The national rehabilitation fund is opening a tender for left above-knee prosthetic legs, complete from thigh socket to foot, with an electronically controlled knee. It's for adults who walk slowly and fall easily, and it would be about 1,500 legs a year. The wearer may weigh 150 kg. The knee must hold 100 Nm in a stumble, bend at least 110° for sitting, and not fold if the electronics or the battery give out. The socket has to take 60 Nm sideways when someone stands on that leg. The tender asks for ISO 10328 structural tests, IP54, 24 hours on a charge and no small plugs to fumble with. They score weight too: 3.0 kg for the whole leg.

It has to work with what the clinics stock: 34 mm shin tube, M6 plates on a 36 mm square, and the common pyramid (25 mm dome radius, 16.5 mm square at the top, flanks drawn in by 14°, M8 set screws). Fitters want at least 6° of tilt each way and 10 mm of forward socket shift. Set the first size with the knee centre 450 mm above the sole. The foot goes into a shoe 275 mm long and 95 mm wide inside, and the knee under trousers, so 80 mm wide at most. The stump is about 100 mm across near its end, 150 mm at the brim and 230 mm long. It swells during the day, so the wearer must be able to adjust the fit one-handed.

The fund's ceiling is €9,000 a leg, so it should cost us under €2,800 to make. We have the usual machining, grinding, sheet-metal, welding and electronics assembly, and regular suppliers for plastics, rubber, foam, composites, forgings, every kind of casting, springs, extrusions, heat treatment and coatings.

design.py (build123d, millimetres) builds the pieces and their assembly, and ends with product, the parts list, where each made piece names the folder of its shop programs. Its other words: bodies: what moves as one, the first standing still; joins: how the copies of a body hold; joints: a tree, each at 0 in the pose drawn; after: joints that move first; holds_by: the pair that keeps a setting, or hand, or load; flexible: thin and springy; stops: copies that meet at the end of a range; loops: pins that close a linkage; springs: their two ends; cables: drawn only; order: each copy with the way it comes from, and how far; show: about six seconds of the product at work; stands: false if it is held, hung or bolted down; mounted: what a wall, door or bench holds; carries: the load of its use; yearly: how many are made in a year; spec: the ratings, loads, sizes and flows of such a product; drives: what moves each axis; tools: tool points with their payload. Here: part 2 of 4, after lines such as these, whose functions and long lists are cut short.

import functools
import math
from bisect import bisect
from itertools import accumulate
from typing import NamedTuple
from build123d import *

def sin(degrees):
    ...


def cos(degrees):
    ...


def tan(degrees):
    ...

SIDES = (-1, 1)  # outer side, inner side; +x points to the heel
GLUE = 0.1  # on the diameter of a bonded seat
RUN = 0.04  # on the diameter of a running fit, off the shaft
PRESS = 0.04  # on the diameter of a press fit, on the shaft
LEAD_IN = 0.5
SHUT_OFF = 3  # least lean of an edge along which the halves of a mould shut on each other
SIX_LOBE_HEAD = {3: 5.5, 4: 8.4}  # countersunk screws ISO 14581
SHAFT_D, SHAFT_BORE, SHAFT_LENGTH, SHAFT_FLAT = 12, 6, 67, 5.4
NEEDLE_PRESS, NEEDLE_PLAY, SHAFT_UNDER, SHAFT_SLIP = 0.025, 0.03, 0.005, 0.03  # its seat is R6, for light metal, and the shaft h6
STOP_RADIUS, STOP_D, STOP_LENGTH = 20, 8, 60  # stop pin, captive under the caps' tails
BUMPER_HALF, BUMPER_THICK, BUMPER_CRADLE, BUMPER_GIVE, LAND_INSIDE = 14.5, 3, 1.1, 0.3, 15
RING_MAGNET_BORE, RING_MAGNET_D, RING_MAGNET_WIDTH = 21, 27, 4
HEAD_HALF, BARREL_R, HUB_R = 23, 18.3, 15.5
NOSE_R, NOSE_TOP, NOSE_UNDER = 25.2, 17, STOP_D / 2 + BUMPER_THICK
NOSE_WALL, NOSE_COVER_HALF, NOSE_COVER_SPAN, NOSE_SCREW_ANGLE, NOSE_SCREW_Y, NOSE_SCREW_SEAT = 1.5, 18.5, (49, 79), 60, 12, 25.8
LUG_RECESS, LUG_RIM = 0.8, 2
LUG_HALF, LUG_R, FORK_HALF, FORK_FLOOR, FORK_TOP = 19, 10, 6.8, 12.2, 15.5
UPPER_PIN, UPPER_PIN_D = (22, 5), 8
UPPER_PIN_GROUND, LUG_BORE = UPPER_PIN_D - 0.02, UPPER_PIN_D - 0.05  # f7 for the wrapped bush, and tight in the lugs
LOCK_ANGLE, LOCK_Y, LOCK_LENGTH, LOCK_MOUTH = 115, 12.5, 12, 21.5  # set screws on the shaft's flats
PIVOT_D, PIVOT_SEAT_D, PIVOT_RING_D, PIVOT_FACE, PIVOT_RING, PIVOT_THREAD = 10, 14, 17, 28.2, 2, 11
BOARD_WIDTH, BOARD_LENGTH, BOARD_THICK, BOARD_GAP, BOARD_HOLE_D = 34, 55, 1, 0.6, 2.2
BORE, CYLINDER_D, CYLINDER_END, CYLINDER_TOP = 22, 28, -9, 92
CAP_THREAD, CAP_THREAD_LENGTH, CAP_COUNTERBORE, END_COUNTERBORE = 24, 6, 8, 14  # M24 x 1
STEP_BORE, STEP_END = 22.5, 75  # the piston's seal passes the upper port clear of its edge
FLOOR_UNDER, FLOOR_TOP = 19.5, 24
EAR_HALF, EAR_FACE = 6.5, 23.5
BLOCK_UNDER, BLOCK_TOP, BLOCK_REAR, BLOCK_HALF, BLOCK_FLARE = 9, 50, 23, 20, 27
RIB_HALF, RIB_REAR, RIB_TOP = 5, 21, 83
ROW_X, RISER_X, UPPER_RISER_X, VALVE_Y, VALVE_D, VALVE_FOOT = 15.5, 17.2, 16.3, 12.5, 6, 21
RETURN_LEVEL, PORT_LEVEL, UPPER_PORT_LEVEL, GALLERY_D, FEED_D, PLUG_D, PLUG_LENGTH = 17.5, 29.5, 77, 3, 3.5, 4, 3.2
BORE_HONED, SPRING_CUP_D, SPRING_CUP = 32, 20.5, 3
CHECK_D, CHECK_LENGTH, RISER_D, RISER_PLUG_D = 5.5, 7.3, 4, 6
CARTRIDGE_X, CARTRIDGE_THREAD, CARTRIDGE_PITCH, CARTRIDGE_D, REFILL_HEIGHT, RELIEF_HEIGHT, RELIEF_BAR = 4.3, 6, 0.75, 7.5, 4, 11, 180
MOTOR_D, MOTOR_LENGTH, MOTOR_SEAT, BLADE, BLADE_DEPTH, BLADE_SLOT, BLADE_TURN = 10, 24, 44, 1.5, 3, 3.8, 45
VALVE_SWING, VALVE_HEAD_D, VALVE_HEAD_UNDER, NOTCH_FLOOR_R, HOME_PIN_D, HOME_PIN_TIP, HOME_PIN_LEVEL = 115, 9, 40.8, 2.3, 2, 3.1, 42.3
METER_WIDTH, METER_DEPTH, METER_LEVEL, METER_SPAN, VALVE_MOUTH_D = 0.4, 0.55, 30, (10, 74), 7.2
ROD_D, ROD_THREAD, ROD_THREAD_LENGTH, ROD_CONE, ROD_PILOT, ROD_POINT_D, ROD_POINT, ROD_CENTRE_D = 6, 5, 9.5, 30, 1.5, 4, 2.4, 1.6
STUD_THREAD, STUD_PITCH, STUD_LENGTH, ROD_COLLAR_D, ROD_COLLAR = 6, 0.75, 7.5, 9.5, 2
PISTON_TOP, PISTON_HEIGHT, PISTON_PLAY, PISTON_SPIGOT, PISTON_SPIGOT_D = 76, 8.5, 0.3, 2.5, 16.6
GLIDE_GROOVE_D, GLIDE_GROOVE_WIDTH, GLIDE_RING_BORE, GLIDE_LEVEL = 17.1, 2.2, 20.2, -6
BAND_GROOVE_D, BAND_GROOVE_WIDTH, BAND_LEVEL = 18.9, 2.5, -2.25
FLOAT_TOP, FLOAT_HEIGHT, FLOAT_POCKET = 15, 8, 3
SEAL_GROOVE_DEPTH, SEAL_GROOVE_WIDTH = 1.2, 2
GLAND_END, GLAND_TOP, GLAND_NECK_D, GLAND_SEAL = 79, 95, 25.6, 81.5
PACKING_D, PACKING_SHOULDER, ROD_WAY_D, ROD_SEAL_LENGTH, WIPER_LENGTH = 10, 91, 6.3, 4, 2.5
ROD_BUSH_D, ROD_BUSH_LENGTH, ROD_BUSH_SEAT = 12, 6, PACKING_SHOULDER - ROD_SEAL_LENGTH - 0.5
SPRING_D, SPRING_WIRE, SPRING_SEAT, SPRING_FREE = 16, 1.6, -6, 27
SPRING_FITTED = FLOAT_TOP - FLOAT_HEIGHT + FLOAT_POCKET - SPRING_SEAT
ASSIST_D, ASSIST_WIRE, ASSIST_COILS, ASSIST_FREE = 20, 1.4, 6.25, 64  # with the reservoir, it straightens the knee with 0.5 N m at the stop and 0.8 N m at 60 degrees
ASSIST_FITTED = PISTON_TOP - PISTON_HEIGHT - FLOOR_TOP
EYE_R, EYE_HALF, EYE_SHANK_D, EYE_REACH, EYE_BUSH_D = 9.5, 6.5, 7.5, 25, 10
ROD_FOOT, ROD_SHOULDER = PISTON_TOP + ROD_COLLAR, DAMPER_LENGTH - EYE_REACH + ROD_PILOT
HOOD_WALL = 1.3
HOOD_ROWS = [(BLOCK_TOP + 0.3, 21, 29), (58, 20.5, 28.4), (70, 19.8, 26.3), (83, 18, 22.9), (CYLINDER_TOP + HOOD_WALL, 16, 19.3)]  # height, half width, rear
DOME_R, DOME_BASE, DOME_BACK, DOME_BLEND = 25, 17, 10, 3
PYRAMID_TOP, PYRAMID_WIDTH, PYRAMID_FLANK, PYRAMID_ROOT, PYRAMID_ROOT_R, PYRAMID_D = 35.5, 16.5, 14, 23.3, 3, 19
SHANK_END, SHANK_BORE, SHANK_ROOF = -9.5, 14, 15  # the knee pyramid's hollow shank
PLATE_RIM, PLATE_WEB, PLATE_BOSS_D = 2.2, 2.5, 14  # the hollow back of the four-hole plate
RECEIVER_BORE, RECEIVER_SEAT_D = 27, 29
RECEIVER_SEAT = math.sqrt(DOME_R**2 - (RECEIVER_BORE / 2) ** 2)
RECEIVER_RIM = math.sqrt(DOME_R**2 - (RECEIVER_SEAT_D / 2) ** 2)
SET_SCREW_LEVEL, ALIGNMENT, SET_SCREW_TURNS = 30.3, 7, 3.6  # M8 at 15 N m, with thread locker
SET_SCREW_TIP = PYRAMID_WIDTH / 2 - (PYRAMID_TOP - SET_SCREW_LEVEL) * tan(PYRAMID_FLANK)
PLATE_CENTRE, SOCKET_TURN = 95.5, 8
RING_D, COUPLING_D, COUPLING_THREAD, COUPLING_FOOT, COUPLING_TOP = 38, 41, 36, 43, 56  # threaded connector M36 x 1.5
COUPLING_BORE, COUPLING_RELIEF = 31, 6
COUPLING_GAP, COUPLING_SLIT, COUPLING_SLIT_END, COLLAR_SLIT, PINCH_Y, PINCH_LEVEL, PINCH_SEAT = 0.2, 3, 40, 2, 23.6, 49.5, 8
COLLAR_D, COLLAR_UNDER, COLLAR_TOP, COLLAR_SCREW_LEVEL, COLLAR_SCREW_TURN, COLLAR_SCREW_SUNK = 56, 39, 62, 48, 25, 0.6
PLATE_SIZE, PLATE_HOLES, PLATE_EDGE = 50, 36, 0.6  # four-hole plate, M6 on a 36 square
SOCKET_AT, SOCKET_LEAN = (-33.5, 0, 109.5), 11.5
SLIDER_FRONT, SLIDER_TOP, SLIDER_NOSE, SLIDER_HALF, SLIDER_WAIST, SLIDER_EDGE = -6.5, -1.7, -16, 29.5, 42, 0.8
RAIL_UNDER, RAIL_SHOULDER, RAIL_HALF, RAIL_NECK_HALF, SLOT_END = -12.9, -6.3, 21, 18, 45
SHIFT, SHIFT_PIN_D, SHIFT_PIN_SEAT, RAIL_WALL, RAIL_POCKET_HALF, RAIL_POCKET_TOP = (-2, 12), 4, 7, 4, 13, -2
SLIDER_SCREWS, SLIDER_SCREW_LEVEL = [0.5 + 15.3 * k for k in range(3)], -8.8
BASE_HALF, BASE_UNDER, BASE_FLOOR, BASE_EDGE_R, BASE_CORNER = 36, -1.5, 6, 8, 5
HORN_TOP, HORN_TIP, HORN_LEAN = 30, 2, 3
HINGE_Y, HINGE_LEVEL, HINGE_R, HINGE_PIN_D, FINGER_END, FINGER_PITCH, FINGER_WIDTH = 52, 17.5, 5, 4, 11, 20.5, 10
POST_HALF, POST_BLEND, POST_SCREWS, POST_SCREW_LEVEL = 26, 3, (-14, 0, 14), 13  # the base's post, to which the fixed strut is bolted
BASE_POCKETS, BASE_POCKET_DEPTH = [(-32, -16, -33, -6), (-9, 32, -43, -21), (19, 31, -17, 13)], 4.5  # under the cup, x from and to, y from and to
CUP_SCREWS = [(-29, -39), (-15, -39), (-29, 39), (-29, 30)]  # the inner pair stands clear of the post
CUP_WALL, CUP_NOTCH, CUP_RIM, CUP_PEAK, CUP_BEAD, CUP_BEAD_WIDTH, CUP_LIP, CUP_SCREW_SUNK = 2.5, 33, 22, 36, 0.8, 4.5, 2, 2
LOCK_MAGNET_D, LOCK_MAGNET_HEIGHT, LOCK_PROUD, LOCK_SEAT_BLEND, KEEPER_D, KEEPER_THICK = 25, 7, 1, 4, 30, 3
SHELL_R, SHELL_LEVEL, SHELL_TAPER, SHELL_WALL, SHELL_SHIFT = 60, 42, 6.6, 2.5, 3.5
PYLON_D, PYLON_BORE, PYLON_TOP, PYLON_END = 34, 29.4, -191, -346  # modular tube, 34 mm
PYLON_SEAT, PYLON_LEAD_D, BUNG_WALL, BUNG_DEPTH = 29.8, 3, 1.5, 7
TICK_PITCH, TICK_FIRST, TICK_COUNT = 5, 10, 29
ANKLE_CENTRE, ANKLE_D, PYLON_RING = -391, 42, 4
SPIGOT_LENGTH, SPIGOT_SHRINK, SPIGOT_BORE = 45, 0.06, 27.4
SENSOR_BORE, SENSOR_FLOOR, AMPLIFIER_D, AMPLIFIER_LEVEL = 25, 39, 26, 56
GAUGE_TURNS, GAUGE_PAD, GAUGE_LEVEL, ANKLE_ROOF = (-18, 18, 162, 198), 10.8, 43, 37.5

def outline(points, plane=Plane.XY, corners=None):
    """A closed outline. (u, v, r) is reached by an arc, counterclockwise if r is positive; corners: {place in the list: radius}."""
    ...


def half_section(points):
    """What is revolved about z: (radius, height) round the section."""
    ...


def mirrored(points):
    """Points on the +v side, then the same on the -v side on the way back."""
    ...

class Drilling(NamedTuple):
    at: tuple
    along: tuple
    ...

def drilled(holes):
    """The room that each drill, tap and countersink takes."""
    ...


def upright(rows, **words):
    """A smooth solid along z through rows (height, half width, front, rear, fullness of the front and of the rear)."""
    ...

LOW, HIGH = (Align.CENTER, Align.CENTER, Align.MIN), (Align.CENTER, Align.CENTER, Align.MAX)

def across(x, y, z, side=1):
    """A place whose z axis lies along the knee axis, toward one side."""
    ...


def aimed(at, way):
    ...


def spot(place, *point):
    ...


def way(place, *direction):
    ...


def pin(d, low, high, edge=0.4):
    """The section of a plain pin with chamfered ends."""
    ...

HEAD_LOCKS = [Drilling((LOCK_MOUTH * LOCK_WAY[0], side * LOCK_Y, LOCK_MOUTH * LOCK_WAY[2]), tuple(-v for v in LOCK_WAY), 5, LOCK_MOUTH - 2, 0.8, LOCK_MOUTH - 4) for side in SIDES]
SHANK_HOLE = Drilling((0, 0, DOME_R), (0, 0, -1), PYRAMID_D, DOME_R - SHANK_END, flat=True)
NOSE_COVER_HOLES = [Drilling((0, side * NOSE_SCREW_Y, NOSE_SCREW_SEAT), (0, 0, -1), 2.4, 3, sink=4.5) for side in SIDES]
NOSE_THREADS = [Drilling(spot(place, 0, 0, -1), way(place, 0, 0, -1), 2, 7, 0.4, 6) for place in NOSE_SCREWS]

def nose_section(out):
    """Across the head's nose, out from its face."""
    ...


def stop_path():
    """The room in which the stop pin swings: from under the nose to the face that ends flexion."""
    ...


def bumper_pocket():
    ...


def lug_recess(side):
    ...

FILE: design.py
def make_knee_head():
    x, z = UPPER_PIN
    shoulder = math.sqrt(DOME_R**2 - (BARREL_R - 1) ** 2)
    with BuildPart() as head:
        with Locations(across(0, 0, 0)):
            Cylinder(BARREL_R, 2 * HEAD_HALF)
        # dome under the pyramid
        revolve(outline([(0, -shoulder), (BARREL_R - 1, -shoulder), (BARREL_R - 1, shoulder, DOME_R), (0, shoulder)]), Axis.Y, -175)
        # nose, which carries the bumper under its cover
        with BuildPart(mode=Mode.PRIVATE) as nose:
            revolve(nose_section(0), Axis.Y, 70)
            split(bisect_by=Plane.XY.offset(NOSE_TOP), keep=Keep.BOTTOM)
        add(nose.part)
        # lugs of the rod's eye, with the teeth that end flexion
        extrude(outline([(0, -8), (14, -17), (17, -14.5), (x + 1, z - LUG_R + 0.05, -9), (x + LUG_R, z, LUG_R), (x, z + LUG_R, LUG_R), (0, z + LUG_R)], Plane.XZ), amount=LUG_HALF, both=True)
        extrude(stop_path(), amount=30, both=True, mode=Mode.SUBTRACT)
        # the bumper's pocket between two lands, which cradle the stop pin close to the cheeks once the bumper has given
        extrude(bumper_pocket(), amount=-NOSE_R, mode=Mode.SUBTRACT)
        with Locations(across(-STOP_RADIUS, 0, BUMPER_GIVE - 0.1)):
            Cylinder(STOP_D / 2 + 0.1, STOP_LENGTH, mode=Mode.SUBTRACT)
        extrude(outline([(-FORK_HALF, -30), (FORK_HALF, -30), (FORK_HALF, FORK_TOP), (-FORK_HALF, FORK_TOP)], Plane.YZ.offset(FORK_FLOOR), {2: 4.1, 3: 4.1}), amount=30, dir=(1, 0, 0), mode=Mode.SUBTRACT)
        for side in SIDES:
            extrude(lug_recess(side), amount=LUG_RECESS, both=True, mode=Mode.SUBTRACT)
            add(drilled([Drilling((0, side * HEAD_HALF, 0), (0, -side, 0), SHAFT_D + SHAFT_SLIP, HEAD_HALF + 1, sink=SHAFT_D + 0.8, flat=True),
                         Drilling((x, side * LUG_HALF, z), (0, -side, 0), LUG_BORE, LUG_HALF, flat=True)]), mode=Mode.SUBTRACT)
        with BuildSketch(Plane.XZ.offset(-HEAD_HALF)):
            Circle(RING_MAGNET_D / 2 + GLUE)
            Circle(RING_MAGNET_BORE / 2 - GLUE, mode=Mode.SUBTRACT)
        extrude(amount=RING_MAGNET_WIDTH, mode=Mode.SUBTRACT)
        add(drilled([SHANK_HOLE, *HEAD_LOCKS, *NOSE_THREADS]), mode=Mode.SUBTRACT)
    return head.part


def make_nose_cover():
    """z lies along its screws."""
    upper, lower = NOSE_COVER_SPAN
    with BuildPart() as cover:
        with BuildSketch(Plane.XY.rotated((0, 90 + NOSE_SCREW_ANGLE - lower, 0))):
            add(nose_section(NOSE_WALL))
            add(nose_section(0), mode=Mode.SUBTRACT)
            Rectangle(80, 2 * NOSE_COVER_HALF, mode=Mode.INTERSECT)
        revolve(axis=Axis.Y, revolution_arc=lower - upper)
        add(drilled(NOSE_COVER_HOLES), mode=Mode.SUBTRACT)
    return cover.part


def make_bumper():
    """Polyurethane of 95 Shore A across the nose. It cushions the end of the swing: it gives a tenth of its thickness under 15 N m, and the head's lands take the rest"""
    with BuildPart() as bumper:
        with BuildSketch(Plane.XY.offset(STOP_D / 2 - BUMPER_CRADLE)):
            with Locations((-HUB_R - 0.3, 0)):
                Rectangle(12, 2 * BUMPER_HALF, align=(Align.MAX, Align.CENTER))
        extrude(amount=10, taper=2)
        extrude(bumper_pocket(), amount=-NOSE_R, mode=Mode.INTERSECT)
        revolve(nose_section(-0.3), Axis.Y, 70, mode=Mode.INTERSECT)
        with Locations(across(-STOP_RADIUS, 0, 0)):
            Cylinder(STOP_D / 2, STOP_LENGTH, mode=Mode.SUBTRACT)
    return bumper.part


KNEE_SHAFT = pin(SHAFT_D - SHAFT_UNDER, -SHAFT_LENGTH / 2, SHAFT_LENGTH / 2, 0.8)
SHAFT_FLAT_WIDTH = 6
SHAFT_HOLLOWS = [Drilling((0, 0, side * SHAFT_LENGTH / 2), (0, 0, -side), SHAFT_BORE, SHAFT_LENGTH / 2 + 1) for side in SIDES]
DAMPER_PIN = pin(UPPER_PIN_GROUND, 0.3 - LUG_HALF, LUG_HALF - 0.3)
DAMPER_PIN_HOLES = [Drilling((0, 0, side * (LUG_HALF - 0.3)), (0, 0, -side), 5, 4) for side in SIDES]


def make_knee_shaft():
    with BuildPart() as shaft:
        revolve(half_section(KNEE_SHAFT), Axis.Z)
        add(drilled(SHAFT_HOLLOWS), mode=Mode.SUBTRACT)
        with Locations([(SHAFT_FLAT, 0, side * LOCK_Y) for side in SIDES]):
            Box(2, SHAFT_D, SHAFT_FLAT_WIDTH, align=(Align.MIN, Align.CENTER, Align.CENTER), mode=Mode.SUBTRACT)
    return shaft.part


def make_damper_pin():
    with BuildPart() as damper_pin:
        revolve(half_section(DAMPER_PIN), Axis.Z)
        add(drilled(DAMPER_PIN_HOLES), mode=Mode.SUBTRACT)
    return damper_pin.part


# ---------------------------------------------------------------- damper
# Flexion drives the oil under the piston through the flexion valve into the reservoir, from which a check valve refills the rod side by the riser.
# Extension drives it down the riser and through the extension valve, and the check valve in the floor refills the room under the piston.
# The relief valve beside it lets the knee yield above 6.8 kN: 145 N m when straight, 115 at 60 degrees, 66 at 80. At 102 degrees the damper passes its dead centre.
VALVE_TURN = math.degrees(math.atan2(VALVE_Y, ROW_X))
CORNER = 8.1  # from a valve's axis to the block's corner


def outward(side, distance, level):
    """A point on the line from the cylinder's axis through a valve, counted from the valve."""
    return ROW_X + distance * cos(VALVE_TURN), side * (VALVE_Y + distance * sin(VALVE_TURN)), level


def inward(side):
    return -cos(VALVE_TURN), -side * sin(VALVE_TURN), 0


CHECK_SEAT, RISER_MIDDLE = FLOOR_UNDER + CHECK_LENGTH, 58
# Each is shut by an expanding plug, set against the shoulder of a counterbore
GALLERIES = [Drilling((ROW_X, -BLOCK_HALF, RETURN_LEVEL), (0, 1, 0), GALLERY_D, BLOCK_HALF - 1.5), Drilling((BLOCK_REAR, 0, RETURN_LEVEL), (-1, 0, 0), GALLERY_D, 14),
             Drilling(outward(-1, CORNER, PORT_LEVEL), inward(-1), FEED_D, 19), Drilling((ROW_X, BLOCK_HALF, PORT_LEVEL), (0, -1, 0), FEED_D, BLOCK_HALF - 0.5),
             Drilling((RIB_REAR, 0, UPPER_PORT_LEVEL), (-1, 0, 0), GALLERY_D, 12), Drilling((UPPER_RISER_X, 0, RIB_TOP), (0, 0, -1), GALLERY_D, RIB_TOP - RISER_MIDDLE + 3)]
FILL_PORT = (ROW_X, BLOCK_HALF, RETURN_LEVEL)  # the oil is drawn in here under vacuum, before the spring is fitted
VALVE_SEATS = [Location((ROW_X, side * VALVE_Y, 0), (0, 0, turn)) for side, turn in zip(SIDES, (-VALVE_TURN, 90))]
CYLINDER_HOLES = [
    Drilling((RISER_X, 0, BLOCK_UNDER), (0, 0, 1), RISER_PLUG_D, PLUG_LENGTH + 1, reamed=True),
    Drilling((RISER_X, 0, BLOCK_UNDER), (0, 0, 1), CHECK_D, CHECK_SEAT - BLOCK_UNDER, reamed=True),
    Drilling((RISER_X, 0, CHECK_SEAT), (0, 0, 1), RISER_D, RISER_MIDDLE - CHECK_SEAT),
    *(Drilling((side * CARTRIDGE_X, 0, FLOOR_UNDER), (0, 0, 1), CARTRIDGE_THREAD, FLOOR_TOP - FLOOR_UNDER + 3.5, CARTRIDGE_PITCH, FLOOR_TOP - FLOOR_UNDER + 2) for side in SIDES),
    *(Drilling((ROW_X, side * VALVE_Y, VALVE_HEAD_UNDER), (0, 0, -1), VALVE_D, VALVE_HEAD_UNDER - VALVE_FOOT + 0.6, sink=VALVE_MOUTH_D, reamed=True) for side in SIDES),
    *(Drilling((ROW_X, side * VALVE_Y, VALVE_HEAD_UNDER), (0, 0, -1), GALLERY_D, VALVE_HEAD_UNDER - RETURN_LEVEL - 0.3) for side in SIDES),
    *(Drilling(hole.at, hole.along, PLUG_D, PLUG_LENGTH, reamed=True) for hole in GALLERIES), *GALLERIES,
    Drilling(FILL_PORT, (0, -1, 0), 4, BLOCK_HALF - 1.5, 0.7, 6.2),
    *(Drilling(spot(seat, CORNER, 0, HOME_PIN_LEVEL), way(seat, -1, 0, 0), HOME_PIN_D - 0.02, 5, reamed=True) for seat in VALVE_SEATS),
    *(Drilling(outward(side, CORNER, MOTOR_SEAT + 3), inward(side), 3, 8, 0.5, 5.5) for side in SIDES)]
EAR_HOLES = [Drilling((0, side * EAR_FACE, 0), (0, -side, 0), 8, PIVOT_THREAD + 4, 1, PIVOT_THREAD + 3, flat=True) for side in SIDES]  # they open into the vented room of the spring


def make_cylinder():
    """Four storeys: the ears of the pivot, the valve block, the rib of the riser, and the bare tube."""
    r, b = CYLINDER_D / 2, BORE / 2
    root, flank = math.sqrt(r * r - EAR_HALF**2), math.sqrt(r * r - RIB_HALF**2)
    tangent = (-r * sin(BLOCK_FLARE), r * cos(BLOCK_FLARE))
    shoulder = tangent[0] + (BLOCK_HALF - tangent[1]) / tan(BLOCK_FLARE)
    ears = [(EAR_HALF, -EAR_FACE), (EAR_HALF, -root), (EAR_HALF, root, r), (EAR_HALF, EAR_FACE), (-EAR_HALF, EAR_FACE), (-EAR_HALF, root), (-EAR_HALF, -root, r), (-EAR_HALF, -EAR_FACE)]
    block = [(BLOCK_REAR, -BLOCK_HALF), (BLOCK_REAR, BLOCK_HALF), (shoulder, BLOCK_HALF), tangent, (tangent[0], -tangent[1], r), (shoulder, -BLOCK_HALF)]
    rib = [(RIB_REAR, -RIB_HALF), (RIB_REAR, RIB_HALF), (flank, RIB_HALF), (-r, 0, r), (flank, -RIB_HALF, r)]
    with BuildPart() as cylinder:
        extrude(outline(ears, Plane.XY.offset(CYLINDER_END), dict.fromkeys((1, 2, 5, 6), 4.2) | dict.fromkeys((0, 3, 4, 7), 1)), amount=BLOCK_UNDER - CYLINDER_END)
        extrude(outline(block, Plane.XY.offset(BLOCK_UNDER), {0: 5, 1: 5, 2: 8, 5: 8}), amount=BLOCK_TOP - BLOCK_UNDER)
        extrude(outline(rib, Plane.XY.offset(BLOCK_TOP), {2: 6.2, 4: 6.2, 0: 2, 1: 2}), amount=RIB_TOP - BLOCK_TOP)
        with Locations((0, 0, RIB_TOP)):
            Cylinder(r, CYLINDER_TOP - RIB_TOP, align=LOW)
        upper = [(CAP_THREAD / 2 - 0.5, CAP_COUNTERBORE), (STEP_BORE / 2, CAP_COUNTERBORE + 0.4), (STEP_BORE / 2, CYLINDER_TOP - STEP_END), (b, CYLINDER_TOP - STEP_END + 0.4),
                 (b, CYLINDER_TOP - FLOOR_TOP - SPRING_CUP), (SPRING_CUP_D / 2, CYLINDER_TOP - FLOOR_TOP - SPRING_CUP)]  # a cup keeps the extension spring off the wall
        lower = [(CAP_THREAD / 2 - 0.5, END_COUNTERBORE), (b, END_COUNTERBORE + 0.8)]
        for mouth, floor, inside, lead_ins in ((CYLINDER_TOP, FLOOR_TOP, -1, upper), (CYLINDER_END, FLOOR_UNDER, 1, lower)):
            steps = [(CAP_THREAD / 2, 0), (CAP_THREAD / 2, CAP_THREAD_LENGTH + 0.3), (CAP_THREAD / 2 - 0.5, CAP_THREAD_LENGTH + 0.3), *lead_ins]
            revolve(half_section([(0, mouth), *((radius, mouth + inside * depth) for radius, depth in steps), (steps[-1][0], floor), (0, floor)]), Axis.Z, mode=Mode.SUBTRACT)
        for d, floor in ((MOTOR_D, MOTOR_SEAT), (VALVE_HEAD_D + 0.2, VALVE_HEAD_UNDER)):
            with Locations([(ROW_X, side * VALVE_Y, floor) for side in SIDES]):
                Cylinder(d / 2, BLOCK_TOP - floor, align=LOW, mode=Mode.SUBTRACT)
        for room in drilled(CYLINDER_HOLES + EAR_HOLES):
            add(room, mode=Mode.SUBTRACT)
    return cylinder.part


def groove(r, d, middle, width):
    """A seal's groove in a face of radius r, upward."""
    return [(r, middle - width / 2), (d / 2, middle - width / 2), (d / 2, middle + width / 2), (r, middle + width / 2)]


PISTON_R, FLOAT_R, GLAND_R = (BORE - PISTON_PLAY) / 2, (BORE - 3 * RUN) / 2, (STEP_BORE - 2 * RUN) / 2

GLAND = [(PACKING_D / 2, ROD_BUSH_SEAT + 0.7), (PACKING_D / 2 + 0.3, ROD_BUSH_SEAT), (ROD_BUSH_D / 2, ROD_BUSH_SEAT), (ROD_BUSH_D / 2, GLAND_END + 1), (ROD_BUSH_D / 2 + 0.4, GLAND_END),
         (GLAND_R - 0.4, GLAND_END), (GLAND_R, GLAND_END + 0.5), *groove(GLAND_R, STEP_BORE - 2 * SEAL_GROOVE_DEPTH, GLAND_SEAL, SEAL_GROOVE_WIDTH),
         (GLAND_R, CYLINDER_TOP - CAP_THREAD_LENGTH), (CAP_THREAD / 2, CYLINDER_TOP - CAP_THREAD_LENGTH + 0.7),
         *groove(CAP_THREAD / 2, CAP_THREAD - 1.5, CYLINDER_TOP - 0.8, 1.6)[:3], (GLAND_NECK_D / 2, CYLINDER_TOP), (GLAND_NECK_D / 2, CYLINDER_TOP + HOOD_WALL),
         (CYLINDER_D / 2, CYLINDER_TOP + HOOD_WALL), (CYLINDER_D / 2, GLAND_TOP - 0.6), (CYLINDER_D / 2 - 0.6, GLAND_TOP), (PACKING_D / 2 + 0.3, GLAND_TOP), (PACKING_D / 2, GLAND_TOP - 0.3),
         (PACKING_D / 2, GLAND_TOP - WIPER_LENGTH), (ROD_WAY_D / 2, GLAND_TOP - WIPER_LENGTH), (ROD_WAY_D / 2, PACKING_SHOULDER), (PACKING_D / 2, PACKING_SHOULDER)]
END_CAP_UNDER = CYLINDER_END - 2
END_CAP = [(1.5, END_CAP_UNDER), (12.6, END_CAP_UNDER), (13, END_CAP_UNDER + 0.4), (13, CYLINDER_END), *groove(CAP_THREAD / 2, CAP_THREAD - 1.5, CYLINDER_END + 0.8, 1.6)[1:],
           (CAP_THREAD / 2, CYLINDER_END + CAP_THREAD_LENGTH - 0.7), (CAP_THREAD / 2 - 0.7, CYLINDER_END + CAP_THREAD_LENGTH), (SPRING_D / 2 + 0.5, CYLINDER_END + CAP_THREAD_LENGTH),
           (SPRING_D / 2 + 0.5, SPRING_SEAT), (1.5, SPRING_SEAT)]
GLAND_PIN_HOLES = [Drilling((0, side * 8.5, GLAND_TOP), (0, 0, -1), 2.5, 2.5) for side in SIDES]
END_CAP_PIN_HOLES = [Drilling((0, side * 6, END_CAP_UNDER), (0, 0, 1), 2.5, 2.5) for side in SIDES]


def skirt(r, height, *grooves):
    """A piston's flank up to its crown. grooves: (diameter, middle, width), the lowest first."""
    return [(r - 0.3, -height), (r, 0.3 - height), *(point for sizes in grooves for point in groove(r, *sizes)), (r, -0.3), (r - 0.3, 0)]


ROD_R = (ROD_D - RUN) / 2
ROD_TAPER, ROD_TIP = (ROD_R - ROD_THREAD / 2) / tan(ROD_CONE / 2), ROD_SHOULDER + ROD_THREAD_LENGTH + ROD_POINT
PISTON_END = -PISTON_HEIGHT - PISTON_SPIGOT
PISTON = [(0, PISTON_END), (PISTON_SPIGOT_D / 2 - 0.6, PISTON_END), (PISTON_SPIGOT_D / 2, PISTON_END + 0.6), (PISTON_SPIGOT_D / 2, -PISTON_HEIGHT),
          *skirt(PISTON_R, PISTON_HEIGHT, (GLIDE_GROOVE_D, GLIDE_LEVEL, GLIDE_GROOVE_WIDTH), (BAND_GROOVE_D, BAND_LEVEL, BAND_GROOVE_WIDTH)), (0, 0)]
PISTON_THREAD = Drilling((0, 0, 0), (0, 0, -1), STUD_THREAD, STUD_LENGTH + 2.3, STUD_PITCH, STUD_LENGTH + 1.15, flat=True)
PISTON_PIN_HOLES = [Drilling((0, side * 5.5, PISTON_END), (0, 0, 1), 2.5, 2.5) for side in SIDES]
FLOAT = [(0, FLOAT_POCKET - FLOAT_HEIGHT), (SPRING_D / 2 + 0.5, FLOAT_POCKET - FLOAT_HEIGHT), (SPRING_D / 2 + 0.5, -FLOAT_HEIGHT),
         *skirt(FLOAT_R, FLOAT_HEIGHT, (BORE - 2 * SEAL_GROOVE_DEPTH, -FLOAT_HEIGHT / 2, SEAL_GROOVE_WIDTH)), (0, 0)]
STUD_END, STUD_RELIEF = PISTON_TOP - STUD_LENGTH, 1.1
ROD = [(0, STUD_END), (STUD_THREAD / 2 - 0.5, STUD_END), (STUD_THREAD / 2, STUD_END + 0.5), *groove(STUD_THREAD / 2, STUD_THREAD - 1, PISTON_TOP - STUD_RELIEF / 2, STUD_RELIEF)[:3],
       (ROD_COLLAR_D / 2, PISTON_TOP), (ROD_COLLAR_D / 2, ROD_FOOT), (ROD_R + 0.6, ROD_FOOT), (ROD_R, ROD_FOOT + 0.6, -0.6), (ROD_R, ROD_SHOULDER), (ROD_THREAD / 2, ROD_SHOULDER + ROD_TAPER),
       (ROD_THREAD / 2, ROD_TIP - ROD_POINT), (ROD_POINT_D / 2, ROD_TIP - ROD_POINT + 0.5), (ROD_POINT_D / 2, ROD_TIP), (ROD_CENTRE_D / 2, ROD_TIP), (0, ROD_TIP - ROD_CENTRE_D / 2 / tan(30))]
EYE_NECK, EYE_DEPTH = -math.sqrt(EYE_R**2 - (EYE_SHANK_D / 2) ** 2), ROD_PILOT + ROD_THREAD_LENGTH + ROD_POINT
EYE = [(0, -EYE_REACH), (EYE_SHANK_D / 2 - 0.3, -EYE_REACH), (EYE_SHANK_D / 2, 0.4 - EYE_REACH), (EYE_SHANK_D / 2, EYE_NECK), (EYE_R, 0, EYE_R), (0, EYE_R, EYE_R)]
EYE_MOUTH = Drilling((0, 0, -EYE_REACH), (0, 0, 1), ROD_D + 0.1, ROD_PILOT + 3.2, flat=True)
EYE_THREAD = Drilling((0, 0, -EYE_REACH), (0, 0, 1), ROD_THREAD, EYE_DEPTH, 0.8, EYE_DEPTH - 1.2, flat=True)
VALVE_PLAY = 0.01  # matched to its bore: the locked knee then creeps 0.2 degree a second under 30 N m
VALVE_R, VALVE_TOP, VALVE_SEAL, VALVE_DRAIN, VALVE_GROOVE, VALVE_PORT_D = (VALVE_D - VALVE_PLAY) / 2, MOTOR_SEAT - 0.2, 38, 35, 1.5, 2.5
VALVE = [(0, VALVE_FOOT), (VALVE_R - 0.3, VALVE_FOOT), (VALVE_R, VALVE_FOOT + 0.3), *groove(VALVE_R, VALVE_D - 1.2, PORT_LEVEL - FEED_D / 2, VALVE_GROOVE),
         *groove(VALVE_R, VALVE_D - 0.6, VALVE_DRAIN, VALVE_GROOVE), *groove(VALVE_R, VALVE_D - 1.6, VALVE_SEAL, VALVE_GROOVE), (VALVE_R, VALVE_HEAD_UNDER),
         (VALVE_HEAD_D / 2, VALVE_HEAD_UNDER), (VALVE_HEAD_D / 2, VALVE_TOP - 0.3), (VALVE_HEAD_D / 2 - 0.3, VALVE_TOP), (0, VALVE_TOP)]
VALVE_CORE = Drilling((0, 0, VALVE_FOOT), (0, 0, 1), GALLERY_D, VALVE_DRAIN - VALVE_FOOT + 0.6)
VALVE_PORTS = [Drilling((VALVE_D / 2, 0, z), (-1, 0, 0), d, VALVE_D + 0.5) for z, d in ((PORT_LEVEL + VALVE_PORT_D / 2, VALVE_PORT_D), (VALVE_DRAIN, 1))]


def make_gland():
    """The rod's seal lies in a groove that the bush shuts from the oil's side."""
    with BuildPart() as gland:
        revolve(half_section(GLAND), Axis.Z)
        add(drilled(GLAND_PIN_HOLES), mode=Mode.SUBTRACT)
    return gland.part


def make_end_cap():
    """Seats the reservoir's spring and vents the room behind the floating piston."""
    with BuildPart() as cap:
        revolve(half_section(END_CAP), Axis.Z)
        add(drilled(END_CAP_PIN_HOLES), mode=Mode.SUBTRACT)
    return cap.part


def make_piston():
    """It runs on its guide band, clear of the bore. Its thread is blind, so that no oil passes the seal along the rod."""
    with BuildPart() as piston:
        revolve(half_section(PISTON), Axis.Z)
        add(drilled([PISTON_THREAD, *PISTON_PIN_HOLES]), mode=Mode.SUBTRACT)
    return piston.part


def make_floating_piston():
    with BuildPart() as piston:
        revolve(half_section(FLOAT), Axis.Z)
    return piston.part


def make_reservoir_spring():
    with BuildPart() as spring:
        Cylinder(SPRING_D / 2, SPRING_FITTED, align=LOW)
        Cylinder(SPRING_D / 2 - SPRING_WIRE, SPRING_FITTED, align=LOW, mode=Mode.SUBTRACT)
    return spring.part


def make_extension_spring():
    with BuildPart() as spring:
        Cylinder(ASSIST_D / 2, ASSIST_FITTED, align=LOW)
        Cylinder(ASSIST_D / 2 - ASSIST_WIRE, ASSIST_FITTED, align=LOW, mode=Mode.SUBTRACT)
    return spring.part


def make_piston_rod():
    """Its collar bears flat on the piston (120 MPa at 100 N m), and its point on the floor of the hardened eye's hole (450 MPa); its cone only leads the gland's seals on.
    Piston and eye are tightened against each other at 4 N m, with thread locker."""
    with BuildPart() as rod:
        revolve(half_section(ROD), Axis.Z)
    return rod.part


def make_rod_eye():
    with BuildPart() as eye:
        revolve(half_section(EYE), Axis.Z)
        Box(30, 2 * EYE_HALF, 80, mode=Mode.INTERSECT)
        with Locations(across(0, 0, 0)):
            Cylinder(EYE_BUSH_D / 2, 20, mode=Mode.SUBTRACT)
        for room in drilled([EYE_MOUTH, EYE_THREAD]):
            add(room, mode=Mode.SUBTRACT)
    return eye.part


def valve_notch():
    """The room of the stop pin in the valve's head, from open to shut."""
    pin_r, reach = HOME_PIN_D / 2, VALVE_HEAD_D
    root = math.sqrt(NOTCH_FLOOR_R**2 - pin_r**2)
    near, far = (tuple(Vector(x, -pin_r).rotate(Axis.Z, -VALVE_SWING))[:2] for x in (root, reach))
    return outline([(root, pin_r), (*near, -NOTCH_FLOOR_R), far, (reach, -reach), (reach, pin_r)], Plane.XY.offset(VALVE_HEAD_UNDER + 0.4), {0: 0.8, 1: 0.8})


def meter_floor():
    """The floor of a metering slot: it trails from a port and runs out to nothing."""
    first, last = METER_SPAN
    return Edge.make_three_point_arc(*(Vector(VALVE_R - METER_DEPTH * (1 - t), 0, METER_LEVEL).rotate(Axis.Z, -first - (last - first) * t) for t in (0, 0.65, 1.3)))


def meter_slot():
    floor = meter_floor()
    start, end = (Vector(2 * p.X, 2 * p.Y, p.Z) for p in (floor @ 0, floor @ 1))
    return Face(Wire([floor, *Wire.make_polygon([floor @ 1, end, start, floor @ 0], close=False).edges()]))


def make_valve():
    """A rotary throttle. Its ports serve the swing and are covered at 54 degrees; from there two tapering slots meter the stance, by about 5 degrees a second of the knee for each degree under 60 N m,
    and shut at 108. Each setting is reached from the open side, so that the gear's play drops out.
    Its lowest groove leads the oil round to the far side at every angle, so that the pressure on it balances; the next drains what leaks, so that the seal runs unloaded."""
    with BuildPart() as valve:
        revolve(half_section(VALVE), Axis.Z)
        add(drilled([VALVE_CORE, *VALVE_PORTS]), mode=Mode.SUBTRACT)
        extrude([Rot(0, 0, turn) * meter_slot() for turn in (0, 180)], amount=METER_WIDTH, dir=(0, 0, 1), mode=Mode.SUBTRACT)
        extrude(valve_notch(), amount=BLADE_DEPTH, mode=Mode.SUBTRACT)
        with BuildSketch(Plane.XY.offset(VALVE_TOP)):
            SlotOverall(BLADE_SLOT, BLADE, rotation=BLADE_TURN)
        extrude(amount=-BLADE_DEPTH, mode=Mode.SUBTRACT)
    return valve.part


def hood_body(inset):
    last, top = len(HOOD_ROWS) - 1, HOOD_ROWS[-1][0]
    rows = [(z - inset * (k in (0, last)), half - inset, inset - 20 - (top - z) * tan(2 * SHUT_OFF), rear - inset * (0.7 if k == last else 1.03), 3, 3.3) for k, (z, half, rear) in enumerate(HOOD_ROWS)]
    return upright(rows, draft=0, count=8)


def hood_solid():
    """The hood before it is hollowed."""
    with BuildPart() as hood:
        add(hood_body(0))
        extrude(outline([(-30, 40), (-2, 40), (-0.5, 100), (-30, 100)], Plane.XZ), amount=30, both=True, mode=Mode.SUBTRACT)
        with Locations((0, 0, CYLINDER_TOP)):
            Cylinder(CYLINDER_D / 2 + 0.5, HOOD_WALL, align=LOW)
            Cylinder(GLAND_NECK_D / 2 + 0.1, HOOD_WALL, align=LOW, mode=Mode.SUBTRACT)
    return hood.part


def make_damper_hood():
    """Covers the valve motors; the gland's flange holds its ring."""
    with BuildPart() as hood:
        add(hood_solid())
        add(hood_body(HOOD_WALL), mode=Mode.SUBTRACT)
    return hood.part


# ---------------------------------------------------------------- pyramids, receivers, adapters, pylon
SHANK_R = (PYRAMID_D + PRESS) / 2
PYRAMID_CROWN = [(SHANK_R, PYRAMID_TOP - 1), (SHANK_R - 1, PYRAMID_TOP), (0, PYRAMID_TOP)]
PYRAMID = [(0, SHANK_END), (SHANK_R - LEAD_IN, SHANK_END), (SHANK_R, SHANK_END + 2 * LEAD_IN), *PYRAMID_CROWN]
PYRAMID_HOLE = Drilling((0, 0, PYRAMID_TOP), (0, 0, -1), 5, 4)
SHANK_HOLLOW = Drilling((0, 0, SHANK_END), (0, 0, 1), SHANK_BORE, SHANK_ROOF - SHANK_END)
SHANK_EYE = Drilling((0, SHANK_R, 0), (0, -1, 0), SHAFT_D + 0.1, PYRAMID_D + 1)


def pyramid_flanks():
    """What the four flanks of a modular pyramid take off its round blank."""
    top, root = PYRAMID_WIDTH / 2, PYRAMID_WIDTH / 2 - (PYRAMID_TOP - PYRAMID_ROOT) * tan(PYRAMID_FLANK)
    flank = outline([(root, PYRAMID_ROOT), (15, PYRAMID_ROOT), (15, PYRAMID_TOP), (top, PYRAMID_TOP)], Plane.XZ.offset(15), {0: PYRAMID_ROOT_R})
    return [Rot(0, 0, turn) * Solid.extrude(flank, (0, 30, 0)) for turn in range(0, 360, 90)]


def make_pyramid():
    """The knee's modular male pyramid. Its shank is shrunk into the head, and the knee shaft passes through it."""
    with BuildPart() as pyramid:
        revolve(half_section(PYRAMID), Axis.Z)
        for room in pyramid_flanks() + drilled([PYRAMID_HOLE, SHANK_HOLLOW, SHANK_EYE]):
            add(room, mode=Mode.SUBTRACT)
    return pyramid.part


def set_screws(length):
    """The four places of a receiver's set screws."""
    out = (cos(PYRAMID_FLANK), 0, -sin(PYRAMID_FLANK))
    return [Rot(0, 0, turn) * aimed((SET_SCREW_TIP + length * out[0], 0, SET_SCREW_LEVEL + length * out[2]), out) for turn in range(0, 360, 90)]


RECEIVER_HOLES = [Drilling(spot(place, 0, 0, 0), way(place, 0, 0, -1), 8, 16, 1.25, 13.5) for place in set_screws(15.5)]
SEAT = [(RECEIVER_BORE / 2, RECEIVER_SEAT), (RECEIVER_SEAT_D / 2, RECEIVER_RIM)]
LOWER_RECEIVER = [*SEAT, (17, RECEIVER_RIM), (17.8, 22), (RING_D / 2, 34), (21, 35), (21, 36.5), (23.5, 37.5), (23.5, COLLAR_UNDER), (COUPLING_D / 2, COLLAR_UNDER),
                  (COUPLING_D / 2, COUPLING_TOP - 0.5), (COUPLING_D / 2 - 0.5, COUPLING_TOP), (COUPLING_THREAD / 2, COUPLING_TOP),
                  *groove(COUPLING_THREAD / 2, COUPLING_THREAD + 0.6, COUPLING_FOOT - 0.4 - COUPLING_RELIEF / 2, COUPLING_RELIEF)[:0:-1], (RECEIVER_BORE / 2, COUPLING_FOOT - 0.4 - COUPLING_RELIEF)]
UPPER_SHOULDER, UPPER_END = PLATE_CENTRE - COUPLING_TOP - COUPLING_GAP, PLATE_CENTRE - COUPLING_FOOT
UPPER_RECEIVER = [*SEAT, (RING_D / 2 - 0.5, RECEIVER_RIM), (RING_D / 2, RECEIVER_RIM + 0.5), (RING_D / 2, UPPER_SHOULDER - 4), (20, UPPER_SHOULDER - 3), (20, UPPER_SHOULDER),
                  *groove(COUPLING_THREAD / 2, COUPLING_THREAD - 2.2, UPPER_SHOULDER + 1.25, 2.5)[1:], (COUPLING_THREAD / 2, UPPER_END - 1), (COUPLING_THREAD / 2 - 1, UPPER_END),
                  (COUPLING_BORE / 2 + 0.4, UPPER_END), (COUPLING_BORE / 2, UPPER_END - 0.4), (COUPLING_BORE / 2, UPPER_SHOULDER - 2), (RECEIVER_BORE / 2, UPPER_SHOULDER - 5)]
COLLAR_BORE = COUPLING_D + 2 * RUN
COLLAR = [(COLLAR_BORE / 2, COLLAR_UNDER + LEAD_IN), (COLLAR_BORE / 2 + LEAD_IN, COLLAR_UNDER), (24.5, COLLAR_UNDER), (COLLAR_D / 2 - 0.4, 42), (COLLAR_D / 2, 43), (COLLAR_D / 2, 55.5),
          (COLLAR_D / 2 - 0.8, 57), (21, COLLAR_TOP), (RING_D / 2 + 0.2, COLLAR_TOP), (RING_D / 2 + 0.2, 60.8), (COLLAR_BORE / 2, 59.5)]
COLLAR_SCREW = Rot(0, 0, COLLAR_SCREW_TURN) * across(0, -COLLAR_D / 2, COLLAR_SCREW_LEVEL, -1)
COLLAR_HOLE = Drilling(spot(COLLAR_SCREW, 0, 0, 0), way(COLLAR_SCREW, 0, 0, -1), 4, 11, 0.7, 9.5, sink=SIX_LOBE_HEAD[4] + 2 * COLLAR_SCREW_SUNK)
COUPLING_LOCK = Drilling(spot(COLLAR_SCREW, 0, 0, (COUPLING_D - COLLAR_D) / 2), way(COLLAR_SCREW, 0, 0, -1), 4.3, 4)
PINCH_HOLES = [Drilling((PINCH_SEAT + 14, PINCH_Y, PINCH_LEVEL), (-1, 0, 0), 9, 14, flat=True), Drilling((PINCH_SEAT, PINCH_Y, PINCH_LEVEL), (-1, 0, 0), 5.3, PINCH_SEAT, flat=True),
               Drilling((0, PINCH_Y, PINCH_LEVEL), (-1, 0, 0), 5, PINCH_SEAT + 2.5, 0.8, PINCH_SEAT + 2), Drilling((-PINCH_SEAT - 14, PINCH_Y, PINCH_LEVEL), (1, 0, 0), 9, 14, flat=True)]
UPPER_ON_KNEE = Rot(0, 0, SOCKET_TURN) * Pos(0, 0, PLATE_CENTRE) * Rot(180, 0, 0)
TUBE_FOOT = PYLON_END - ANKLE_CENTRE
SPIGOT_TOP, SPIGOT_R = TUBE_FOOT + SPIGOT_LENGTH, (PYLON_SEAT + SPIGOT_SHRINK) / 2
ANKLE_RECEIVER = [*SEAT, (ANKLE_D / 2 - 2, RECEIVER_RIM), (ANKLE_D / 2, 28, 15), (18.3, 36.5, 15), (18.3, TUBE_FOOT - PYLON_RING - 0.5), (17.8, TUBE_FOOT - PYLON_RING),
                  (15.8, TUBE_FOOT - PYLON_RING), (15.8, TUBE_FOOT), (SPIGOT_R, TUBE_FOOT), (SPIGOT_R, SPIGOT_TOP - 2), (SPIGOT_R - 0.35, SPIGOT_TOP), (SPIGOT_BORE / 2, SPIGOT_TOP),
                  (SPIGOT_BORE / 2, AMPLIFIER_LEVEL + 8), (AMPLIFIER_D / 2 + 0.1, AMPLIFIER_LEVEL + 2), (AMPLIFIER_D / 2 + 0.1, AMPLIFIER_LEVEL), (SENSOR_BORE / 2, AMPLIFIER_LEVEL), (SENSOR_BORE / 2, SENSOR_FLOOR),
                  (0, SENSOR_FLOOR), (0, ANKLE_ROOF), (RECEIVER_BORE / 2, ANKLE_ROOF)]
PYLON_RING_SECTION = [(15.8 + GLUE / 2, 0), (PYLON_D / 2 + 0.3, 0), (PYLON_D / 2 + 0.2, PYLON_RING), (15.8 + GLUE / 2 + 0.05, PYLON_RING)]


def make_lower_receiver():
    """Modular female pyramid below; above, a threaded connector that is slit four times."""
    with BuildPart() as receiver:
        revolve(half_section(LOWER_RECEIVER), Axis.Z)
        with Locations([Location((0, 0, COUPLING_SLIT_END), (0, 0, turn)) for turn in (0, 90)]):
            Box(COLLAR_D, COUPLING_SLIT, COUPLING_TOP - COUPLING_SLIT_END, align=LOW, mode=Mode.SUBTRACT)
        add(drilled([*RECEIVER_HOLES, COUPLING_LOCK]), mode=Mode.SUBTRACT)
    return receiver.part


def make_upper_receiver():
    """Screwed home, turned back by less than a quarter turn to set the socket's rotation, and clamped there by the collar."""
    with BuildPart() as receiver:
        revolve(half_section(UPPER_RECEIVER), Axis.Z)
        add(drilled(RECEIVER_HOLES), mode=Mode.SUBTRACT)
    return receiver.part


def make_collar():
    """Its pinch screw, at 10 N m, squeezes the slit connector onto its thread; the tip of its other screw keeps it in place."""
    with BuildPart() as collar:
        revolve(half_section(COLLAR), Axis.Z)
        Box(COLLAR_SLIT, COLLAR_D, 2 * COLLAR_TOP, align=(Align.CENTER, Align.MIN, Align.MIN), mode=Mode.SUBTRACT)
        for room in drilled([COLLAR_HOLE, *PINCH_HOLES]):
            add(room, mode=Mode.SUBTRACT)
    return collar.part


def make_ankle_receiver():
    """Modular female pyramid; the pylon is shrunk onto its ground spigot at 120 C with retaining compound, and friction alone holds 7 kN and 100 N m.
    The free neck below it carries the strain gauges."""
    with BuildPart() as receiver:
        revolve(half_section(ANKLE_RECEIVER), Axis.Z)
        add(drilled(RECEIVER_HOLES), mode=Mode.SUBTRACT)
    return receiver.part


def make_pylon_ring():
    with BuildPart() as pylon_ring:
        revolve(half_section(PYLON_RING_SECTION), Axis.Z)
    return pylon_ring.part


def make_amplifier_board():
    with BuildPart() as board:
        Cylinder(AMPLIFIER_D / 2, BOARD_THICK, align=LOW)
    return board.part


TICKS = [(TICK_FIRST + TICK_PITCH * k, 0.45 if k % 5 == 0 else 0.2) for k in range(TICK_COUNT)]  # height, depth
TICK_D = 1
PYLON_LENGTH, PYLON_SEAT_DEPTH = PYLON_TOP - PYLON_END, SPIGOT_LENGTH + 1
PYLON = [(PYLON_BORE / 2, PYLON_SEAT_DEPTH + 1), (PYLON_SEAT / 2, PYLON_SEAT_DEPTH), (PYLON_SEAT / 2, 0.3), (PYLON_SEAT / 2 + 0.3, 0), ((PYLON_D - RUN) / 2, 0),
         ((PYLON_D - RUN) / 2, PYLON_LENGTH), (PYLON_BORE / 2, PYLON_LENGTH)]


def make_pylon_bung():
    """Rides on the knee's lead and shuts the cut end of the tube against water."""
    hole, skirt, flange = PYLON_LEAD_D / 2, PYLON_BORE / 2 + 0.25, PYLON_D / 2 - 0.6
    with BuildPart() as bung:
        revolve(half_section([(hole, BUNG_WALL), (hole + 0.1, -4), (hole + BUNG_WALL, -4), (hole + BUNG_WALL + 0.2, 0), (skirt - BUNG_WALL - 0.3, 0), (skirt - BUNG_WALL - 0.1, -BUNG_DEPTH),
                              (skirt - 0.6, -BUNG_DEPTH), (skirt - 0.1, 1 - BUNG_DEPTH), (skirt, 0), (flange, 0), (flange - 0.2, BUNG_WALL)]), Axis.Z)
    return bung.part


def make_pylon():
    with BuildPart() as pylon:
        revolve(half_section(PYLON), Axis.Z)
        with Locations([across(depth - PYLON_D / 2 - TICK_D / 2, 0, z) for z, depth in TICKS]):
            Cylinder(TICK_D / 2, 12, mode=Mode.SUBTRACT)
    return pylon.part


DOME_FOOT = math.sqrt(DOME_R**2 - DOME_BASE**2)
DOME = [(0, DOME_BASE), (DOME_FOOT, DOME_BASE), (SHANK_R, math.sqrt(DOME_R**2 - SHANK_R**2), DOME_R), *PYRAMID_CROWN]
PLATE_SCREWS = [(x * PLATE_HOLES / 2, y * PLATE_HOLES / 2) for x in SIDES for y in SIDES]
PLATE_SCREW_HOLES = [Drilling((x, y, DOME_BASE), (0, 0, -1), 6.6, DOME_BASE - DOME_BACK + 1, sink=13.4) for x, y in PLATE_SCREWS]


def plate_plan(front, rear, half, radius):
    return outline([(front, -half), (rear, -half), (rear, half), (front, half)], corners=dict.fromkeys(range(4), radius))


def plate_body(plan, stock=0, blend=0):
    """Plate, dome and modular pyramid in one piece, before its back is hollowed."""
    with BuildPart() as plate:
        extrude(Pos(0, 0, DOME_BACK - stock) * plan, amount=DOME_BASE - DOME_BACK + stock)
        chamfer(plate.edges().group_by(Axis.Z)[-1], PLATE_EDGE)
        revolve(half_section(DOME), Axis.Z)
        if blend:
            fillet(plate.edges().filter_by(GeomType.CIRCLE).filter_by(lambda edge: abs(edge.radius - DOME_FOOT) < 0.01), blend)
        for room in pyramid_flanks():
            add(room, mode=Mode.SUBTRACT)
    return plate.part


def plate_hollow(plan, holes):
    """Between the rim and the screws' bosses, and up into the dome."""
    roof = DOME_BASE - PLATE_WEB
    with BuildPart() as hollow:
        with BuildSketch(Plane.XY.offset(DOME_BACK - 2)) as pocket:
            add(plan)
            offset(amount=-PLATE_RIM)
            for x, y, _ in (hole.at for hole in holes):
                with Locations((x + math.copysign(10, x), y + math.copysign(10, y))):
                    RectangleRounded(PLATE_BOSS_D + 20, PLATE_BOSS_D + 20, PLATE_BOSS_D / 2, mode=Mode.SUBTRACT)
        extrude(pocket.sketch, amount=roof - DOME_BACK + 2)
        fillet(hollow.edges().group_by(Axis.Z)[-1], 1)
        with Locations((0, 0, roof)):
            Cone(DOME_FOOT - 3, SHANK_R - 3, 4.5, align=LOW)
    return hollow.part


def four_hole_plan():
    half = (PLATE_SIZE + 1) / 2
    return plate_plan(-half, half, half, 5)


def make_pyramid_plate():
    with BuildPart() as plate:
        add(plate_body(four_hole_plan()))
        add(plate_hollow(four_hole_plan(), PLATE_SCREW_HOLES), mode=Mode.SUBTRACT)
        add(drilled(PLATE_SCREW_HOLES), mode=Mode.SUBTRACT)
    return plate.part


SOCKET_ON_STACK = Location(SOCKET_AT, (0, SOCKET_LEAN, 0))
SLIDER_SEAT = SOCKET_ON_STACK.inverse() * Pos(0, 0, PLATE_CENTRE - DOME_BACK)
SLIDER_THREADS = [Drilling(spot(SLIDER_SEAT, x, y, 0), way(SLIDER_SEAT, 0, 0, 1), 6, 11 if x < 0 else 16, 1, 9.5 if x < 0 else 14.5) for x, y in PLATE_SCREWS]
SLIDER_SET_HOLES = [Drilling((x, -SLIDER_HALF, SLIDER_SCREW_LEVEL), (0, 1, 0), 8, 13.5, 1.25, 11) for x in SLIDER_SCREWS]
SLOT_PLAY, SLOT_CORNER = 0.1, 8.2
SHIFT_PIN_X = BASE_HALF - RAIL_WALL - SHIFT[1] - SHIFT_PIN_D / 2  # the pin stands in the rail's pocket, so that the socket can't slide off
SHIFT_PIN_HOLE = Drilling((SHIFT_PIN_X, 0, RAIL_UNDER), (0, 0, -1), SHIFT_PIN_D, 10, reamed=True)


def slot_plan(half, z):
    return outline([(-20, -half), (SLOT_END, -half), (SLOT_END, half), (-20, half)], Plane.XY.offset(z), {1: SLOT_CORNER, 2: SLOT_CORNER})


def make_sliding_adapter():
    """A wedge that flexes the socket; the base slides fore and aft in its T-slot, and three set screws clamp it, at 6 N m with thread locker."""
    front, rear = (spot(SLIDER_SEAT, x, 0, 0)[::2] for x in (-PLATE_SIZE / 2, PLATE_SIZE / 2 + 0.5))
    with BuildPart() as adapter:
        extrude(outline([(SLIDER_FRONT, SLIDER_TOP), (SLIDER_FRONT, SLIDER_NOSE), front, rear, (rear[0], SLIDER_TOP)], Plane.XZ), amount=SLIDER_HALF, both=True)
        extrude(outline(mirrored([(rear[0], PLATE_SIZE / 2), (SLIDER_WAIST, SLIDER_HALF), (SLIDER_FRONT, SLIDER_HALF)]), Plane.XY.offset(-30), {0: 4, 5: 4, 2: 2, 3: 2}), amount=40, mode=Mode.INTERSECT)
        chamfer(adapter.edges().group_by(Axis.Z)[-1], SLIDER_EDGE)
        extrude(slot_plan(RAIL_HALF + SLOT_PLAY, RAIL_UNDER), amount=RAIL_SHOULDER + SLOT_PLAY - RAIL_UNDER, mode=Mode.SUBTRACT)
        extrude(slot_plan(RAIL_NECK_HALF + SLOT_PLAY, RAIL_UNDER), amount=20, mode=Mode.SUBTRACT)
        add(drilled([*SLIDER_THREADS, *SLIDER_SET_HOLES, SHIFT_PIN_HOLE]), mode=Mode.SUBTRACT)
    return adapter.part


# ---------------------------------------------------------------- socket
FINGERS = [FINGER_PITCH * k for k in (-1, 0, 1)]
FINGER_PLAY = 0.5
YOKE_FACE, YOKE_INSIDE, YOKE_TOP, YOKE_EDGE_R = HINGE_Y + HINGE_R, HINGE_Y - HINGE_R, HINGE_LEVEL + HINGE_R, 3

BASE_PIN_HOLES = [Drilling((end * BASE_HALF, -HINGE_Y, HINGE_LEVEL), (-end, 0, 0), HINGE_PIN_D, BASE_HALF - 4.5, reamed=True) for end in SIDES]
POST_THREADS = [Drilling((x, YOKE_FACE, POST_SCREW_LEVEL), (0, -1, 0), 6, 2 * HINGE_R + 4, 1, 2 * HINGE_R + 2) for x in POST_SCREWS]
BASE_SCREW_HOLES = [Drilling((x, y, BASE_UNDER), (0, 0, 1), d, depth, flat=True) for x, y in CUP_SCREWS for d, depth in ((7.5, CUP_SCREW_SUNK), (3.9, BASE_FLOOR - BASE_UNDER + 1))]
MAGNET_FLOOR = BASE_FLOOR + CUP_WALL + LOCK_PROUD - LOCK_MAGNET_HEIGHT
LOCK_SEAT_D = LOCK_MAGNET_D + 2 * LOCK_SEAT_BLEND


def rail_pocket():
    return Pos(0, 0, RAIL_UNDER) * plate_plan(SLIDER_FRONT + RAIL_WALL, BASE_HALF - RAIL_WALL, RAIL_POCKET_HALF, 5)


def base_pockets():
    return [outline([(x0, y0), (x1, y0), (x1, y1), (x0, y1)], Plane.XY.offset(BASE_FLOOR), dict.fromkeys(range(4), 5)) for x0, x1, y0, y1 in BASE_POCKETS]


def base_plan():
    return plate_plan(-BASE_HALF, BASE_HALF, YOKE_FACE, BASE_CORNER)


def base_horn(side):
    """An outer knuckle of the hinge runs up to a tip beside the strut."""
    flank = FINGERS[-1] + (FINGER_WIDTH + FINGER_PLAY) / 2
    return Solid.make_loft([Wire.make_polygon([(side * x, -y, z) for x, y in ((flank, YOKE_INSIDE), (end, YOKE_INSIDE), (end, face), (flank, face))])
                            for z, end, face in ((HINGE_LEVEL, BASE_HALF, YOKE_FACE), (YOKE_TOP, BASE_HALF, YOKE_FACE), (HORN_TOP, flank + HORN_TIP, YOKE_FACE - HORN_LEAN))], ruled=True)


def make_socket_base():
    """A yoke: the hinge of the outer strut on one side, the post of the fixed strut on the other."""
    outer, inner, top = YOKE_FACE, YOKE_INSIDE, YOKE_TOP
    yoke = [(outer, BASE_UNDER), (outer, top), (inner, top), (inner, BASE_FLOOR), (-inner, BASE_FLOOR), (-inner, top), (-outer, top), (-outer, BASE_UNDER)]
    rail = [(RAIL_HALF, RAIL_UNDER), (RAIL_HALF, RAIL_SHOULDER), (RAIL_NECK_HALF, RAIL_SHOULDER), (RAIL_NECK_HALF, BASE_UNDER)]
    with BuildPart() as base:
        extrude(outline(yoke, Plane.YZ, {3: POST_BLEND, 7: BASE_EDGE_R} | dict.fromkeys((1, 2, 5, 6), YOKE_EDGE_R)), amount=BASE_HALF, both=True)
        add([base_horn(side) for side in SIDES])
        extrude(base_plan(), amount=HORN_TOP, both=True, mode=Mode.INTERSECT)
        extrude(outline(rail + [(-y, z) for y, z in reversed(rail)], Plane.YZ.offset(BASE_HALF)), amount=BASE_HALF - SLIDER_FRONT, dir=(-1, 0, 0))
        extrude(rail_pocket(), amount=RAIL_POCKET_TOP - RAIL_UNDER, mode=Mode.SUBTRACT)
        extrude(base_pockets(), amount=-BASE_POCKET_DEPTH, mode=Mode.SUBTRACT)
        with Locations([(side * BASE_HALF, HINGE_Y, BASE_FLOOR + POST_BLEND + 1) for side in SIDES]):
            Box(2 * (BASE_HALF - POST_HALF), 4 * HINGE_R, 20, align=LOW, mode=Mode.SUBTRACT)
        with Locations([(x, -HINGE_Y, FINGER_END - FINGER_PLAY) for x in FINGERS]):
            Box(FINGER_WIDTH + FINGER_PLAY, 4 * HINGE_R, 20, align=LOW, mode=Mode.SUBTRACT)
        # the magnet's seat is dished, since the fixed strut's moment passes it at every step; the cup centres the magnet
        seat = [(0, MAGNET_FLOOR), (LOCK_SEAT_D / 2, MAGNET_FLOOR), (LOCK_SEAT_D / 2, top), (0, top)]
        revolve(outline(seat, Plane.XZ, {1: LOCK_SEAT_BLEND}), Axis.Z, mode=Mode.SUBTRACT)
        add(drilled(BASE_PIN_HOLES + POST_THREADS + BASE_SCREW_HOLES), mode=Mode.SUBTRACT)
    return base.part


def cup_bowl(inset):
    return half_section([(0, BASE_FLOOR + inset), (37 - inset * 0.3, BASE_FLOOR + inset), (56 - inset * 0.9, CUP_RIM + inset * 0.4, 42 - inset), (59.5 - inset, CUP_PEAK + 1, 60), (0, CUP_PEAK + 1)])


def cup_rim(drop=0):
    """All that lies above the petals' rim, seen from the front."""
    peak = CUP_PEAK - drop
    return outline([(-48, peak), (48, peak, 89), (70, peak), (70, 50), (-70, 50), (-70, peak)], Plane.YZ)


def cup_beads():
    """They stiffen the petals' edges and rims."""
    with BuildPart() as beads:
        with Locations([(side * (CUP_NOTCH + CUP_BEAD_WIDTH / 2), 0, BASE_FLOOR + CUP_WALL + 1) for side in SIDES]):
            Box(CUP_BEAD_WIDTH, 140, CUP_PEAK, align=LOW)
        extrude(cup_rim(CUP_LIP), amount=70, both=True)
        revolve(cup_bowl(-CUP_BEAD), Axis.Z, mode=Mode.INTERSECT)
    return beads.part


def make_end_cup():
    """Two petals, front and rear, on a floor that is screwed to the base."""
    half = HINGE_Y - HINGE_R - 3
    with BuildPart() as cup:
        revolve(cup_bowl(0), Axis.Z)
        add(cup_beads())
        revolve(cup_bowl(CUP_WALL), Axis.Z, mode=Mode.SUBTRACT)
        extrude(cup_rim(), amount=70, both=True, mode=Mode.SUBTRACT)
        with BuildSketch(Plane.XY.offset(BASE_FLOOR + CUP_WALL)):
            Rectangle(2 * CUP_NOTCH, 140)
        extrude(amount=40, taper=-SHUT_OFF, mode=Mode.SUBTRACT)
        with BuildSketch(Plane.XY.offset(BASE_FLOOR)):
            RectangleRounded(2 * CUP_NOTCH, 2 * half, 4)
        extrude(amount=CUP_WALL)
        with Locations([(x, y, BASE_FLOOR) for x, y in CUP_SCREWS]):
            Cone(3.6, 3.4, 8, align=LOW)
            Cylinder(1.35, 8, align=LOW, mode=Mode.SUBTRACT)
        Cylinder(LOCK_MAGNET_D / 2 + 0.3, 20, mode=Mode.SUBTRACT)
    return cup.part


def shell_r(z, out=0):
    """The radius of the shells' cone at a height, out from their outer face."""
    return SHELL_R + out + (z - SHELL_LEVEL) * tan(SHELL_TAPER)
